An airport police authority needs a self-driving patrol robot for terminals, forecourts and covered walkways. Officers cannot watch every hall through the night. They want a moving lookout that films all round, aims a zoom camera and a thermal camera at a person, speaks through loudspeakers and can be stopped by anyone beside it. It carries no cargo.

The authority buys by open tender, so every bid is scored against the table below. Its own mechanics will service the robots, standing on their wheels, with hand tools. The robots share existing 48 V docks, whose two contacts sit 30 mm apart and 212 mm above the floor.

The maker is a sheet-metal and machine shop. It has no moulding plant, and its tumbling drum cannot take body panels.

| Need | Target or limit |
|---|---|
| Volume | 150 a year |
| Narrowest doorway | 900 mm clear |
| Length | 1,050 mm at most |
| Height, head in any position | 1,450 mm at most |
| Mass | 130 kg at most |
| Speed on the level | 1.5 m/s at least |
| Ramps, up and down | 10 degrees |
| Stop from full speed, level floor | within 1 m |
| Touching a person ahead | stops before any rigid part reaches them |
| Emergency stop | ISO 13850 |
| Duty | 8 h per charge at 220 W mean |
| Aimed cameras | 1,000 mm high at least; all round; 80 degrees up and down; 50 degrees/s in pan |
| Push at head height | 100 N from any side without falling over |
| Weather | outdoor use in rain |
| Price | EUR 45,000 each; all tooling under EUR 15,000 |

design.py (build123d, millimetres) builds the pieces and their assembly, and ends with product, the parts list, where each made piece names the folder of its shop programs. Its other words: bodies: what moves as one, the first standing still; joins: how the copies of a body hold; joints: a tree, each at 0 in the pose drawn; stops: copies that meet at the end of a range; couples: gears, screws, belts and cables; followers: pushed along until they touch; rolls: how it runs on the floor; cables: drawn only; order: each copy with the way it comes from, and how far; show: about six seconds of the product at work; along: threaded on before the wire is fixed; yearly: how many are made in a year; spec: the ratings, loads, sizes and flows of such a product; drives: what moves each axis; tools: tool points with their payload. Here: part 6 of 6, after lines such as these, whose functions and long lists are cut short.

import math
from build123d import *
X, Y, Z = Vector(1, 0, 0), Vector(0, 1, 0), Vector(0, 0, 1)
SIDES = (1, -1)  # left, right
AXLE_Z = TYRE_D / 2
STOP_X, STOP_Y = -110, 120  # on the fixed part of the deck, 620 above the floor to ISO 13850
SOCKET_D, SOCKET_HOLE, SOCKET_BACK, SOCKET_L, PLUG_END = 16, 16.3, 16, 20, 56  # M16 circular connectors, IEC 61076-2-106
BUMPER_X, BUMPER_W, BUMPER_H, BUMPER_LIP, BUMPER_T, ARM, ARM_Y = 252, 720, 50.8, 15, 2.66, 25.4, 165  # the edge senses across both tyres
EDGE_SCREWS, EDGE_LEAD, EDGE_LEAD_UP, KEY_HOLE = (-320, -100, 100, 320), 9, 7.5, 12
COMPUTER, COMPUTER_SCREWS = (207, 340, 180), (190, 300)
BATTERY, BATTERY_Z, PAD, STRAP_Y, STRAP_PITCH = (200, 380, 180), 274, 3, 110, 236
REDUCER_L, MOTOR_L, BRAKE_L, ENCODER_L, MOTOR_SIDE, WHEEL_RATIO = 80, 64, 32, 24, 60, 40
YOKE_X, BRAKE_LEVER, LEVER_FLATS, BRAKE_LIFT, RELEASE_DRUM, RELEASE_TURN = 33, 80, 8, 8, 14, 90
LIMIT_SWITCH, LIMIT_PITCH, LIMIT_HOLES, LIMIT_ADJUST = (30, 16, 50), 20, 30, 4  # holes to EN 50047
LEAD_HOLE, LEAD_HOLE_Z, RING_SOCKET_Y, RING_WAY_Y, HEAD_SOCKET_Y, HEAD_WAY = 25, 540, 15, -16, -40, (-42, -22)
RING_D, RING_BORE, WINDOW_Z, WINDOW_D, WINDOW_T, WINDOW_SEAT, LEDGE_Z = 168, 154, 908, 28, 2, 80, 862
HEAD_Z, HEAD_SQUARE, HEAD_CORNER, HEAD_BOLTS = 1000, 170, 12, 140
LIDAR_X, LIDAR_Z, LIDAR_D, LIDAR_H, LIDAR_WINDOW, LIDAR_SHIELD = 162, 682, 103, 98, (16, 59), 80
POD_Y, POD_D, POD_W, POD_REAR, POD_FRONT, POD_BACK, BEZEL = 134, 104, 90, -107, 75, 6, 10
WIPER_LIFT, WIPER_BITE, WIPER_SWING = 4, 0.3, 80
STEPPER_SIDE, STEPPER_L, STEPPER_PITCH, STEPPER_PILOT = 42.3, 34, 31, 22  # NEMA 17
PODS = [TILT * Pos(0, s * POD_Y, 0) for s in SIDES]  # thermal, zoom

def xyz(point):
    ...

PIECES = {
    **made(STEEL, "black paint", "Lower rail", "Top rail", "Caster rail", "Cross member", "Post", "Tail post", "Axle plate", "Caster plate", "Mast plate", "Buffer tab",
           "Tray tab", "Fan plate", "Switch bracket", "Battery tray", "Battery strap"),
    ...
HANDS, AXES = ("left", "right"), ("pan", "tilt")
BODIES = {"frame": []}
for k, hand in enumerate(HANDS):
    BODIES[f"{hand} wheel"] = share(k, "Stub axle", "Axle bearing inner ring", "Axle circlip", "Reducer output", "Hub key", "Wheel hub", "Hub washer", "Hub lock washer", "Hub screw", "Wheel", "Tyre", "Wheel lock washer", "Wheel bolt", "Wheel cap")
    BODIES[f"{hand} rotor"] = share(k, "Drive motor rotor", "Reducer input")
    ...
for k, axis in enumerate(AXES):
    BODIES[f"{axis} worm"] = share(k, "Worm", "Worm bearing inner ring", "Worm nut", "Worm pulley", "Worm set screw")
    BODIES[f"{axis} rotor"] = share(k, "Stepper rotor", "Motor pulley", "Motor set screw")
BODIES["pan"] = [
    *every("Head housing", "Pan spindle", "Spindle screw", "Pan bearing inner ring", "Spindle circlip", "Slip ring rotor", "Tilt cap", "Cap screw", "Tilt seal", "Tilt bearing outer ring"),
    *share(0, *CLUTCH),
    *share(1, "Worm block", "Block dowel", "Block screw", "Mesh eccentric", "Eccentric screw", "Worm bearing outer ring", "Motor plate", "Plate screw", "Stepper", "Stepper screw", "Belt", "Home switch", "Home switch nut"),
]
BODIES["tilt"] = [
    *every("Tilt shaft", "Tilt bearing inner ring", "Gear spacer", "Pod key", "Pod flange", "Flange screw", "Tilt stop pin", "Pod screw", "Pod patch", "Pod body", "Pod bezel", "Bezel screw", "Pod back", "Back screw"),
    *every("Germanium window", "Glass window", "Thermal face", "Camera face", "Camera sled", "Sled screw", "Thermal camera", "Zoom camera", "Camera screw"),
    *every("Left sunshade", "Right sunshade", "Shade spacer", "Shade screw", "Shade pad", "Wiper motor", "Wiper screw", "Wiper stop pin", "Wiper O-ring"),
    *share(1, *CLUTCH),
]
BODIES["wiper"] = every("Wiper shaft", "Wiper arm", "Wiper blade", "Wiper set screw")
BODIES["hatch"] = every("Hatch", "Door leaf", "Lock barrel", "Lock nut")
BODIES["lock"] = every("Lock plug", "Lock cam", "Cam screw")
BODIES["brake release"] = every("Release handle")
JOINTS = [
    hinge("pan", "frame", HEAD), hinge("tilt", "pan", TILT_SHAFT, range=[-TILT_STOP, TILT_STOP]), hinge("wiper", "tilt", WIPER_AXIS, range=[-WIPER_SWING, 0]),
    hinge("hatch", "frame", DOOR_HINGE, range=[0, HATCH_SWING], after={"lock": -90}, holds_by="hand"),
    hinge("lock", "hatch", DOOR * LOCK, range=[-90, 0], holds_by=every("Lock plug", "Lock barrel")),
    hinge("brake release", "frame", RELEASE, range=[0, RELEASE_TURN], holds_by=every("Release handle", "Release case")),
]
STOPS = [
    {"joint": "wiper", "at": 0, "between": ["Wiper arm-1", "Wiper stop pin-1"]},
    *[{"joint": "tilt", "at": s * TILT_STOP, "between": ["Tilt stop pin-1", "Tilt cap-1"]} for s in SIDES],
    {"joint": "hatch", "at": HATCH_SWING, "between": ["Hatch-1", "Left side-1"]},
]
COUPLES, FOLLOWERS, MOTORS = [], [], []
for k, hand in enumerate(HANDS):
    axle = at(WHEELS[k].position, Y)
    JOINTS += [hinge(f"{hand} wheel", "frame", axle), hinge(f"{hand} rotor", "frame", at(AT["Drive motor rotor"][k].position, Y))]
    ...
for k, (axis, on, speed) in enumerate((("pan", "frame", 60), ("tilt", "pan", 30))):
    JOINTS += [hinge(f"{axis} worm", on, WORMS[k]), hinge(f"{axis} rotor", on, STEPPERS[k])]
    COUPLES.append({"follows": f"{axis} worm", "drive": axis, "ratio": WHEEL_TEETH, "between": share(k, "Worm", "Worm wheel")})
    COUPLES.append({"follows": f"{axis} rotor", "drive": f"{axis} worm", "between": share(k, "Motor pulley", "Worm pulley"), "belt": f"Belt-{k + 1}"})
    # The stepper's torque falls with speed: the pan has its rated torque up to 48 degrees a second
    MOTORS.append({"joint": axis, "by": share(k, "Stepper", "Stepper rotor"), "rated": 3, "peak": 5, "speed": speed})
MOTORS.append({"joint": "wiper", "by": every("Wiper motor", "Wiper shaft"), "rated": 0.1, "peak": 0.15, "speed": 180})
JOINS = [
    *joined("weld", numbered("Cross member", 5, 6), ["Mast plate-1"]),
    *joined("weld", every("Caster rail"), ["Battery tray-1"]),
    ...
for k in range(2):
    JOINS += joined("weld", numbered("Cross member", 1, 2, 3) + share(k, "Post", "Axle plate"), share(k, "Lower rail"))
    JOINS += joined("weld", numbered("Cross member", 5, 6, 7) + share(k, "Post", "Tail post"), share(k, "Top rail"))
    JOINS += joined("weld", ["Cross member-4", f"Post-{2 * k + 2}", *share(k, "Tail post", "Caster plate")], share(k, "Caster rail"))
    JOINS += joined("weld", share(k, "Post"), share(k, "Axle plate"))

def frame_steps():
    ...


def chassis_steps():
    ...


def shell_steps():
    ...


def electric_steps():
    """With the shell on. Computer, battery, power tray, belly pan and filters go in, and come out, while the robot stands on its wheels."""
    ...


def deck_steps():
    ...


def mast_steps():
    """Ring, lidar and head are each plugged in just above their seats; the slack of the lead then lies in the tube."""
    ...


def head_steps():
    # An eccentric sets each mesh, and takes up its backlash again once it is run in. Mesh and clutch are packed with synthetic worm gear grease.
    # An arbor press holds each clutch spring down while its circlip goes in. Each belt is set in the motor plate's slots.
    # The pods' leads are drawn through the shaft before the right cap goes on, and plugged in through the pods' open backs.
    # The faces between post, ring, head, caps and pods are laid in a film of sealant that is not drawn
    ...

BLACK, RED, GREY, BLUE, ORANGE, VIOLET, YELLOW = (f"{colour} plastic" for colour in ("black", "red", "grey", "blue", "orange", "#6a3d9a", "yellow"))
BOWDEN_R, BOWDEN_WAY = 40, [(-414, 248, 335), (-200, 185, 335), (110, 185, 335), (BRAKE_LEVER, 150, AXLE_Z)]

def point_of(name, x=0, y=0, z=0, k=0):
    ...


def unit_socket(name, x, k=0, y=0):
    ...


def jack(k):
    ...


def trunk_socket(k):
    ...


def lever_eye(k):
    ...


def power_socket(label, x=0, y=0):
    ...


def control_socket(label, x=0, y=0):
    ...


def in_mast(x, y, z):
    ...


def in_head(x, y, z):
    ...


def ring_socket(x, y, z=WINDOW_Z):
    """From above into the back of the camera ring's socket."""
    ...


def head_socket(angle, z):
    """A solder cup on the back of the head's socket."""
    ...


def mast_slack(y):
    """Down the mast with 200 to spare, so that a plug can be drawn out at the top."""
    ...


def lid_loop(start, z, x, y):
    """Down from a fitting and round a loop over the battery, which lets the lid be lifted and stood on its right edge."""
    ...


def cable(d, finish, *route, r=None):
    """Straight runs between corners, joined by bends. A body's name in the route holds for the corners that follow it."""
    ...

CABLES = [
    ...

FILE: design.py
    cable(3, RED, unit_socket("Contactor", 7), (-56, 7, 205), (-34, 7, 205), (-34, 60, 205), unit_socket("Precharge relay", 10)),  # precharge
    cable(5, RED, power_socket("24 V converter", 2.5), (-274, -255, 550), (-274, -195, 550), (-274, -195, 300), (-195, -195, 300), (-195, -195, 240), (-195, -160, 240), (-47, -160, 240), unit_socket("Computer converter", -24)),  # converter supply
    cable(5, RED, power_socket("12 V converter", 2.5), (-254, -255, 550), (-254, -195, 550), (-254, -195, 305), (-190, -195, 305), (-190, -195, 250), (-190, 115, 250), (-47, 115, 250), unit_socket("Sensor converter", -21)),  # converter supply
    cable(4, RED, power_socket("5 V converter", 2.5), (-234, -255, 550), (-234, -195, 550), (-234, -195, 465), (90, -195, 465), (90, -195, 185), (24, -195, 185), (24, -110, 185), unit_socket("Logic converter", -10)),  # converter supply
    cable(6, RED, unit_socket("Computer converter", -9), (-47, -145, 250), (-47, -225, 250), (-47, -225, 391), (-47, -180, 391), (-195, -180, 391), (-195, -60, 391), point_of("Computer", COMPUTER[0] / 2 + 3, 60, 130)),  # computer supply
    cable(4, RED, unit_socket("Computer converter", 6), (-47, -130, 190), (-47, -33, 190), (-117, -33, 190), unit_socket("Safety relay", -33)),  # relay supply
    cable(5, RED, unit_socket("Sensor converter", -11), (-47, 125, 250), (-175, 125, 250), (-175, 195, 250), (-175, 195, 390), (-340, 195, 390), (-340, 195, 570), (-542, 195, 570), (-542, -70, 570), control_socket("12 V in", 0, -2.5)),  # controller supply
    cable(4, RED, unit_socket("Sensor converter", 24), (-47, 160, 250), (-165, 160, 250), (-165, 195, 250), (-165, 195, 470), (-420, 195, 470), (-420, 195, 528), (-420, 225, 528), point_of("Ethernet switch", -45, -25, 20)),  # switch supply
    cable(4, RED, unit_socket("Sensor converter", 4), (-47, 140, 250), (-185, 140, 250), (-185, -195, 250), (-185, -195, 310), (-430, -195, 310), (-430, -195, 555), (-430, -242, 555), (-479, -242, 555), unit_socket("Router", -37)),  # router supply
    cable(4, RED, unit_socket("Sensor converter", 14), (-47, 150, 250), (-195, 150, 250), (-195, 190, 250), (-195, 190, 455), (-225, 190, 455), (-225, 190, 550), (-225, 242, 550), (-460, 242, 550), unit_socket("Amplifier", 4)),  # amplifier supply
    cable(4, RED, unit_socket("Logic converter", 10), (24, -90, 180), (24, -195, 180), (95, -195, 180), (95, -195, 470), (-220, -195, 470), (-220, -195, 575), (-490, -195, 575), (-490, -72, 575), control_socket("5 V in", 0, -1)),  # sensor supply
    cable(3, GREY, power_socket("Battery voltage", 1), (-195, -253, 565), (-195, -275, 565), (-501, -275, 565), (-501, -72, 565), control_socket("Battery voltage", 0, -1)),  # battery voltage
    cable(6, ORANGE, unit_socket("Servo drive", -10), (-117, 104, 220), point_of("Drive motor stator", MOTOR_SIDE / 2 + 10, 0, -46)),  # motor phases
    cable(4.5, GREY, unit_socket("Servo drive", -20), (-117, 94, 220), (-117, 42, 220), point_of("Drive motor encoder", MOTOR_SIDE / 2 + 10, 0, -12)),  # encoder
    cable(4, YELLOW, unit_socket("Safety relay", 27), (-117, 27, 190), (-117, 84, 190), unit_socket("Servo drive", -30)),  # drive safety
    cable(3, BLACK, unit_socket("Safety relay", 21), (-117, 21, 220), (-117, 66, 220), point_of("Drive motor brake", MOTOR_SIDE / 2, 0, -20)),  # brake
    cable(6, ORANGE, unit_socket("Servo drive", 10, 1), (-117, -104, 220), point_of("Drive motor stator", MOTOR_SIDE / 2 + 10, 0, -46, 1)),  # motor phases
    cable(4.5, GREY, unit_socket("Servo drive", 20, 1), (-117, -94, 220), (-117, -42, 220), point_of("Drive motor encoder", MOTOR_SIDE / 2 + 10, 0, -12, 1)),  # encoder
    cable(4, YELLOW, unit_socket("Safety relay", -27), (-117, -27, 190), (-117, -84, 190), unit_socket("Servo drive", 30, 1)),  # drive safety
    cable(3, BLACK, unit_socket("Safety relay", -21), (-117, -21, 220), (-117, -66, 220), point_of("Drive motor brake", MOTOR_SIDE / 2, 0, -20, 1)),  # brake
    cable(4, YELLOW, point_of("Stop button", -10, 0, -39), (-215, STOP_Y, 542), (-215, 175, 542), (-215, 175, 290), (-180, 175, 290), (-180, 175, 250), (-180, 15, 250), (-117, 15, 250), unit_socket("Safety relay", 15)),  # stop button
    cable(3, YELLOW, point_of("Edge rail", ARM_Y, EDGE_LEAD_UP), point_of("Edge rail", ARM_Y, EDGE_LEAD_UP, -40), (180, ARM_Y, 178), (-40, ARM_Y, 178), (-40, ARM_Y, 199), (-40, 9, 199), (-117, 9, 199), unit_socket("Safety relay", 9)),  # safety edge
    cable(3, YELLOW, point_of("Reset button", 0, -10, -19), (-440, 224, 375), (-440, 195, 375), (-185, 195, 375), (-185, 195, 245), (-185, 3, 245), (-117, 3, 245), unit_socket("Safety relay", 3)),  # reset
    cable(4, YELLOW, unit_socket("Safety relay", -9), (-117, -9, 250), (-117, -40, 250), (-56, -40, 250), (-56, -7, 250), unit_socket("Contactor", -7)),  # contactor coil
    cable(3, YELLOW, unit_socket("Safety relay", 33), (-117, 33, 185), (-117, 60, 185), (-54, 60, 185), unit_socket("Precharge relay", -10)),  # precharge coil
    cable(3, YELLOW, unit_socket("Safety relay", -15), (-117, -15, 245), (-190, -15, 245), (-190, 195, 245), (-190, 195, 380), (-450, 195, 380), (-450, 155, 380), (-450, 155, 540), (-476, 155, 540), (-476, 49.5, 540), control_socket("Safety relay state", 2)),  # relay state
    cable(3, YELLOW, point_of("Computer", COMPUTER[0] / 2 + 3, 30, 130), (-185, -30, 391), (-185, -30, 465), (-185, -185, 465), (-185, -185, 250), (-185, -3, 250), (-117, -3, 250), unit_socket("Safety relay", -3)),  # field clear, by lidar
    cable(3, YELLOW, control_socket("Field clear", 1), (-558, -45, 556), (-448, -45, 556), (-448, -193, 556), (-448, -193, 330), (-178, -193, 330), (-178, -193, 245), (-178, -6, 245), (-120, -6, 245), unit_socket("Safety relay", -6, y=3)),  # field clear, by sound
    cable(4, YELLOW, unit_socket("Head relay", -14), (-528, -136, 562), (-452, -136, 562), (-452, -194, 562), (-452, -194, 325), (-195, -194, 325), (-195, -194, 228), (-195, -18, 228), (-120, -18, 228), unit_socket("Safety relay", -18, y=3)),  # head relay coil
    cable(3, RED, control_socket("Head relay"), (-508, 34, 560), (-528, -108, 560), unit_socket("Head relay", 14)),  # head supply
    cable(3, RED, unit_socket("Head relay", 4), (-528, -118, 565), (-508, 38, 565), control_socket("Head relay", 4)),  # head supply, switched
    *[cable(4, YELLOW, point_of("Release switch", -LIMIT_SWITCH[0] / 2, 0, -43, k), (-114, 12 * s, AXLE_Z), unit_socket("Safety relay", 12 * s, y=-3)) for k, s in enumerate(SIDES)],  # release switch
    cable(5, BLACK, point_of("Release case", RELEASE_DRUM, -24, 5), *BOWDEN_WAY, "left brake lever", lever_eye(0) + Y * 4, r=BOWDEN_R),  # brake release, sheath
    cable(1.5, "steel", "brake release", point_of("Release handle", RELEASE_DRUM, 0, 5), "frame", *BOWDEN_WAY, "left brake lever", lever_eye(0), "right brake lever", lever_eye(1), r=BOWDEN_R),  # brake release, wire
    cable(4, VIOLET, control_socket("CAN drives", 4), (-558, 46, 575), (-558, 160, 575), (-455, 160, 575), (-455, 160, 335), point_of("Rear ultrasonic sensor", 10, 0, -18)),  # CAN
    cable(4, VIOLET, point_of("Rear ultrasonic sensor", -10, 0, -18), (-470, 140, 335), (-470, -140, 335), point_of("Rear ultrasonic sensor", 10, 0, -18, 1)),  # CAN
    cable(4, VIOLET, point_of("Rear ultrasonic sensor", -10, 0, -18, 1), (-470, -160, 335), (-470, -195, 335), (-180, -195, 335), (-180, -195, 245), (-180, -129, 245), (-117, -129, 245), unit_socket("Servo drive", -15, 1)),  # CAN
    cable(4, VIOLET, unit_socket("Servo drive", -8, 1), (-117, -122, 195), (-50, -122, 195), (-50, 0, 195), (-10, 0, 195), unit_socket("Inertial unit", -10)),  # CAN
    cable(4, VIOLET, unit_socket("Inertial unit", 10), (10, 0, 200), (-40, 0, 200), (-40, 122, 200), (-117, 122, 200), unit_socket("Servo drive", 8)),  # CAN
    cable(4, VIOLET, unit_socket("Servo drive", 30), (-117, 144, 250), (-170, 144, 250), (-170, 190, 250), (-170, 190, 465), (-200, 190, 465), (-200, 190, 495), (-200, 0, 495), (-272, 0, 495), point_of("Battery", 60, 0, BATTERY[2] + 12)),  # CAN
    cable(4, VIOLET, point_of("Computer", COMPUTER[0] / 2 + 3, 0, 130), (-190, 0, 391), (-190, 0, 470), (-190, 170, 470), (-225, 170, 470), (-225, 170, 570), (-225, 200, 570), (-558, 200, 570), (-558, 62, 570), control_socket("CAN computer", 4)),  # CAN
    cable(5, BLUE, point_of("Computer", COMPUTER[0] / 2 + 3, -60, 130), (-210, 60, 391), (-210, 60, 522), (-165, 60, 522), (-165, 220, 522), jack(0)),  # computer Ethernet
    cable(5, BLUE, jack(5), (-165, 220, 536), (-165, 180, 536), (-165, 180, 575), (-165, -200, 575), (-165, -200, 515), (-467, -200, 515), (-467, -200, 560), (-467, -242, 560), unit_socket("Router", -25)),  # router Ethernet
    cable(5, BLACK, *[point_of("Lidar base", x, 0, z) for x, z in ((-LIDAR_D / 2 - 5, 8), (-75, 8), (-75, -32), (32, -32), (32, -67), (-35, -67), (-35, -102), (0, -102))], point_of("Cable plug", 0, 0, PLUG_END)),  # lidar, with slack in its post
    cable(5, BLUE, point_of("Bulkhead socket", 0, 0, -SOCKET_BACK), (162, 0, 440), (162, 180, 440), (-210, 180, 440), (-210, 180, 522), (-210, 235, 522), jack(1)),  # lidar
    cable(7, BLACK, point_of("Cable plug", 0, 0, PLUG_END, 1), *mast_slack(RING_SOCKET_Y), in_mast(0, 150, LEAD_HOLE_Z), (-185, 150, 540), (-220, 200, 540), (-470, 200, 540), (-470, 124, 522), trunk_socket(1)),  # ring trunk
    cable(7, BLACK, point_of("Cable plug", 0, 0, PLUG_END, 2), in_mast(0, HEAD_SOCKET_Y, 932), in_mast(0, RING_WAY_Y, 895), *mast_slack(RING_WAY_Y), in_mast(0, -120, LEAD_HOLE_Z), (-190, -120, 540), (-190, 200, 515), (-430, 200, 515), (-470, 164, 522), trunk_socket(0)),  # head trunk
    cable(4, BLUE, unit_socket("Breakout box", 36, y=-3), (-525, 180, 565), (-525, 250, 565), (-265, 250, 565), (-265, 250, 522), jack(2)),  # ring camera
    cable(4, BLUE, unit_socket("Breakout box", 26, y=-3), (-525, 170, 560), (-525, 265, 560), (-265, 265, 560), (-265, 265, 522), jack(3)),  # ring camera
    cable(4, BLUE, unit_socket("Breakout box", 16, y=-3), (-525, 160, 560), (-475, 160, 560), (-475, 280, 560), (-265, 280, 560), (-265, 280, 522), jack(4)),  # ring camera
    cable(4, BLUE, unit_socket("Breakout box", 6, y=-3), (-525, 150, 570), (-525, 235, 570), (-265, 235, 570), (-265, 235, 536), jack(6)),  # ring camera
    cable(4, BLUE, unit_socket("Breakout box", -4, y=-3), (-525, 140, 575), (-525, 210, 575), (-265, 210, 575), (-265, 210, 536), (-265, 250, 536), jack(7)),  # zoom camera
    cable(4, BLUE, unit_socket("Breakout box", -14, y=-3), (-525, 130, 565), (-470, 130, 565), (-470, 265, 565), (-260, 265, 565), (-260, 265, 536), jack(8)),  # thermal camera
    cable(3, BLACK, unit_socket("Breakout box", -34, y=3), (-531, 110, 555), (-531, 72, 555), control_socket("Pan motor", 0, 4)),  # pan motor
    cable(3, BLACK, unit_socket("Breakout box", -34, y=-3), (-525, 110, 555), (-525, 72, 555), (-502, 72, 555), control_socket("Tilt motor", 0, 4)),  # tilt motor
    cable(2.5, BLACK, unit_socket("Breakout box", -24, y=-3), (-525, 120, 555), (-476, 120, 555), (-476, 63, 555), control_socket("Wiper motor", 1)),  # wiper
    cable(2.5, GREY, unit_socket("Breakout box", -24, y=3), (-531, 120, 550), (-476, 120, 550), (-476, 37, 550), control_socket("Wiper encoder", 2)),  # wiper
    cable(2, GREY, unit_socket("Breakout box", -14, y=3), (-531, 130, 550), (-531, 25, 550), (-476, 25, 550), control_socket("Tilt home", 2.5)),  # tilt home
    cable(2, GREY, unit_socket("Breakout box", -4, y=3), (-531, 140, 575), (-476, 140, 575), (-476, 12, 575), control_socket("Pan home", 2.5)),  # pan home
    cable(3, RED, unit_socket("Breakout box", 6, y=3), (-531, 150, 570), (-476, 150, 570), (-476, -24, 570), control_socket("Infrared lamps", 1)),  # infrared lamps
    cable(3, BLUE, point_of("Ring camera"), *ring_socket(4, 4)),  # ring camera
    cable(3, BLUE, point_of("Ring camera", k=1), *ring_socket(-4, 4)),  # ring camera
    cable(3, BLUE, point_of("Ring camera", k=2), *ring_socket(-4, -4)),  # ring camera
    cable(3, BLUE, point_of("Ring camera", k=3), *ring_socket(4, -4)),  # ring camera
    cable(2.5, RED, point_of("Infrared lamp", -7, 5, -14), point_of("Infrared lamp", -7, 5, -48), *ring_socket(0, 4, WINDOW_Z + 5)),  # infrared lamps
    cable(2.5, RED, *[point_of("Infrared lamp", x, 5, z, k) for x, z, k in ((7, -14, 0), (7, -48, 0), (-7, -48, 1), (-7, -14, 1))]),  # infrared lamps
    cable(2.5, RED, *[point_of("Infrared lamp", x, 5, z, k) for x, z, k in ((7, -14, 1), (7, -48, 1), (-7, -48, 2), (-7, -14, 2))]),  # infrared lamps
    cable(2.5, RED, *[point_of("Infrared lamp", x, 5, z, k) for x, z, k in ((7, -14, 2), (7, -48, 2), (-7, -48, 3), (-7, -14, 3))]),  # infrared lamps
    cable(2.5, BLACK, point_of("Infrared lamp", 7, 5, -14, 3), point_of("Infrared lamp", 7, 5, -62, 3), *ring_socket(0, -3, WINDOW_Z + 5)),  # infrared lamps
    cable(1.5, GREY, point_of("Microphone"), in_mast(64, 0, WINDOW_Z - 22), point_of("Ring camera", -8, -30, 7), point_of("Ring camera", -8, -19, 7)),  # microphone

    cable(5, BLACK, point_of("Slip ring stator", 0, 0, -36), in_mast(0, 0, 937), in_mast(-44, -23, 937), in_mast(-44, -23, HEAD_Z + 12), head_socket(165, 12)),  # slip ring
    cable(3, BLACK, point_of("Stepper", -10, 0, -STEPPER_L), in_mast(-39, 27, HEAD_Z - 23), in_mast(-39, -19, HEAD_Z - 23), in_mast(-39, -19, HEAD_Z + 7), head_socket(150, 7)),  # pan motor
    cable(2, GREY, point_of("Home switch", 0, 0, 26), point_of("Home switch", 0, 0, 38), in_mast(42, HEAD_SOCKET_Y, HEAD_Z + 6), head_socket(0, 6)),  # pan home
    cable(3, BLACK, "pan", in_head(4.5, 0, -141), in_head(4.5, 0, -64), in_head(42, 0, -26), in_head(42, 0, 24), in_head(8, 0, 36)),  # tilt motor
    cable(2, GREY, "pan", in_head(-4.5, 2, -141), in_head(-4.5, 2, -62), in_head(-40, 22, -38), in_head(-57, 29.5, -20), in_head(-57, 29.5, -2), point_of("Home switch", 0, 0, 26, 1)),  # tilt home
    cable(3, BLUE, "pan", in_head(0, 4.5, -141), in_head(0, 4.5, -54), in_head(0, -44, -50), in_head(0, -44, -28), in_head(0, -4, -28), "tilt", in_head(0, -4, 0), in_head(0, 103, 0), in_head(-62, 103, 0), in_head(-62, 134, 0), in_head(-24, 134, 0)),  # thermal camera, with a loop for the tilt
    cable(3, BLUE, "pan", in_head(1.5, -4.5, -141), in_head(1.5, -4.5, -60), in_head(7, -49, -54), in_head(9, -49, -27), in_head(4, -16, -27), "tilt", in_head(1.8, -16, 1), in_head(1.8, -104, 1), in_head(-68, -104, 1), in_head(-68, -134, 1), in_head(-32, -134, 1)),  # zoom camera, with a loop for the tilt
    cable(2, BLACK, "pan", in_head(-3, -3.5, -141), in_head(-3, -3.5, -60), in_head(-7, -48, -54), in_head(-9, -48, -25), in_head(-4, -18, -25), "tilt", in_head(-2, -18, -2), in_head(-2, -101, -2), in_head(-44, -101, -2), in_head(-44, -107.8, -15), in_head(-44, -107.8, -35), in_head(-20, -119, -35), in_head(45, -119, -35)),  # wiper, with a loop for the tilt
    cable(3, GREY, point_of("Computer", COMPUTER[0] / 2 + 3, -30, 130), (-185, 30, 391), (-185, 30, 465), (-185, 165, 465), (-220, 165, 465), (-220, 165, 565), (-220, 242, 565), (-470, 242, 565), unit_socket("Amplifier", -6)),  # audio
    cable(3, BLACK, point_of("Speaker", 22.5, 0, -26), (189, 180, 200), (189, 180, 285), (-215, 180, 285), (-215, 180, 560), (-215, 242, 560), (-445, 242, 560), unit_socket("Amplifier", 19)),  # speaker
    cable(3, BLACK, point_of("Speaker", 22.5, 0, -26, 1), (189, 65, 200), (189, 65, 290), (189, 185, 290), (-220, 185, 290), (-220, 185, 570), (-220, 242, 570), (-480, 242, 570), unit_socket("Amplifier", -16)),  # speaker
    cable(3, BLACK, point_of("Headlamp", 0, 0, -30), (55, 172, 284), (55, 172, 470), (55, 235, 470), (-465, 235, 470), (-465, -63, 470), (-440, -63, 470), (-440, -63, 540), (-476, -63, 540), control_socket("Headlamps", 2.5)),  # headlamp
    cable(3, BLACK, point_of("Headlamp", 0, 0, -30, 1), (80, -172, 284), (80, -195, 284), (80, -195, 460), (-440, -195, 460), (-440, -195, 540), (-476, -195, 540), (-476, -65, 540), control_socket("Headlamps")),  # headlamp
    cable(3.5, GREY, point_of("Front ultrasonic sensor", 0, 0, -18), (185, 110, 284), (185, 175, 284), (-220, 175, 284), (-220, 175, 545), (-220, 200, 545), (-480, 200, 545), (-480, 30, 545), (-558, 30, 545), control_socket("Ultrasonic 1", 4)),  # ultrasonic
    cable(3.5, GREY, point_of("Front ultrasonic sensor", 0, 0, -18, 1), (60, -110, 284), (60, -110, 450), (60, -195, 450), (-250, -195, 450), (-250, -195, 570), (-558, -195, 570), (-558, -14, 570), control_socket("Ultrasonic 2", 4)),  # ultrasonic
    cable(3.5, GREY, point_of("Ultrasonic sensor", 0, 0, -18), (-345, 195, 350), (-345, 195, 545), (-470, 195, 545), (-470, 14, 545), (-558, 14, 545), control_socket("Ultrasonic 3", 4)),  # ultrasonic
    cable(3.5, GREY, point_of("Ultrasonic sensor", 0, 0, -18, 1), (-345, -195, 350), (-345, -195, 565), (-558, -195, 565), (-558, -30, 565), control_socket("Ultrasonic 4", 4)),  # ultrasonic
    cable(3, BLACK, point_of("Fan", -40, -25, -12), (-242, 15, 184), (-242, 15, 265), (-242, -240, 265), (-242, -240, 310), (-440, -240, 310), (-440, -185, 310), (-440, -185, 550), (-476, -185, 550), (-476, -35, 550), control_socket("Fans")),  # fan
    cable(3, BLACK, point_of("Fan", 40, -25, -12, 1), (-242, 10, 184), (-242, 10, 260), (-242, -235, 260), (-242, -235, 315), (-440, -235, 315), (-440, -190, 315), (-440, -190, 570), (-476, -190, 570), (-476, -33, 570), control_socket("Fans", 2.5)),  # fan
    cable(3, BLACK, point_of("Fan", -40, -25, -12, 2), (79, 20, 447), (55, 20, 447), (55, -235, 447), (55, -235, 470), (-445, -235, 470), (-445, -180, 470), (-445, -180, 545), (-476, -180, 545), (-476, -34, 545), control_socket("Fans", 1)),  # fan
    cable(3, BLACK, point_of("Status lamp", 0, 0, -18), (-28, 114, 545), (-28, 145, 545), (-210, 145, 545), (-210, 205, 545), (-476, 205, 545), (-476, -14, 545), control_socket("Status lamp", 1)),  # status lamp
    cable(3.5, BLACK, *lid_loop(point_of("Strobe base"), 560, -375, -278), (-476, -278, 560), (-476, -54, 560), control_socket("Red strobe", 1)),  # strobe
    cable(3.5, BLACK, *lid_loop(point_of("Strobe base", k=1), 564, -385, -270), (-476, -270, 564), (-476, -44, 564), control_socket("Blue strobe", 1)),  # strobe
    cable(4, BLACK, *lid_loop(point_of("Antenna base", 0, 0, -16), 550, -240, 120), (-355, 120, 550), (-355, -205, 550), (-355, -205, 520), (-405, -205, 520), (-405, -205, 555), (-405, -242, 555), unit_socket("Router", 37)),  # 5G antenna
    cable(4, BLACK, *lid_loop(point_of("Antenna base", 0, 0, -16, 1), 545, -240, -120), (-350, -120, 545), (-350, -210, 545), (-350, -210, 515), (-415, -210, 515), (-415, -210, 555), (-415, -242, 555), unit_socket("Router", 27)),  # 5G antenna
    cable(3, BLACK, *lid_loop(point_of("Whip antenna", 0, 0, -10), 555, -320, 45), (-425, 45, 555), (-425, -242, 555), unit_socket("Router", 17)),  # wireless antenna
    cable(3, BLACK, *lid_loop(point_of("Whip antenna", 0, 0, -10, 1), 555, -320, -45), (-435, -45, 555), (-435, -242, 555), unit_socket("Router", 7)),  # wireless antenna
    cable(3, BLACK, *lid_loop(point_of("Satellite antenna"), 565, -260, -65), (-450, -65, 565), (-450, -242, 565), unit_socket("Router", -8)),  # satellite antenna
]

product = {
    "name": "Police patrol robot with pan and tilt camera head",
    "yearly": 150,
    "pieces": PIECES,
    "bodies": BODIES,
    "joins": JOINS,
    "joints": JOINTS,
    "stops": STOPS,
    "couples": COUPLES,
    "followers": FOLLOWERS,
    "drives": MOTORS,
    "rolls": {"along": [1, 0, 0], "wheels": [[f"{hand} {joint}", f"{tyre}-{k + 1}"] for joint, tyre in (("wheel", "Tyre"), ("caster wheel", "Caster tyre")) for k, hand in enumerate(HANDS)]},
    "tools": [{"on": "Zoom camera-1", "at": xyz(PODS[1] * Pos(POD_FRONT - 4, 0, 0)), "payload_kg": 0}],  # the head carries only its own cameras
    "cables": CABLES,
    "order": [*frame_steps(), *chassis_steps(), *shell_steps(), *electric_steps(), *deck_steps(), *mast_steps(), *head_steps()],
    "show": [
        {"move": {"roll": 600}, "seconds": 1.5},
        {"move": {"pan": -60, "tilt": 15}, "seconds": 1.2},
        {"move": {"pan": 45, "tilt": -30, "wiper": -WIPER_SWING}, "seconds": 2},
        {"move": {"roll": 1100, "pan": 0, "tilt": 0, "wiper": 0}, "seconds": 1.5},
    ],
    "spec": {"size": [911, 720, 1232], "grams": 100000, "volts": 48, "watts": 220, "run_hours": 8, "use": "outdoor"},
}
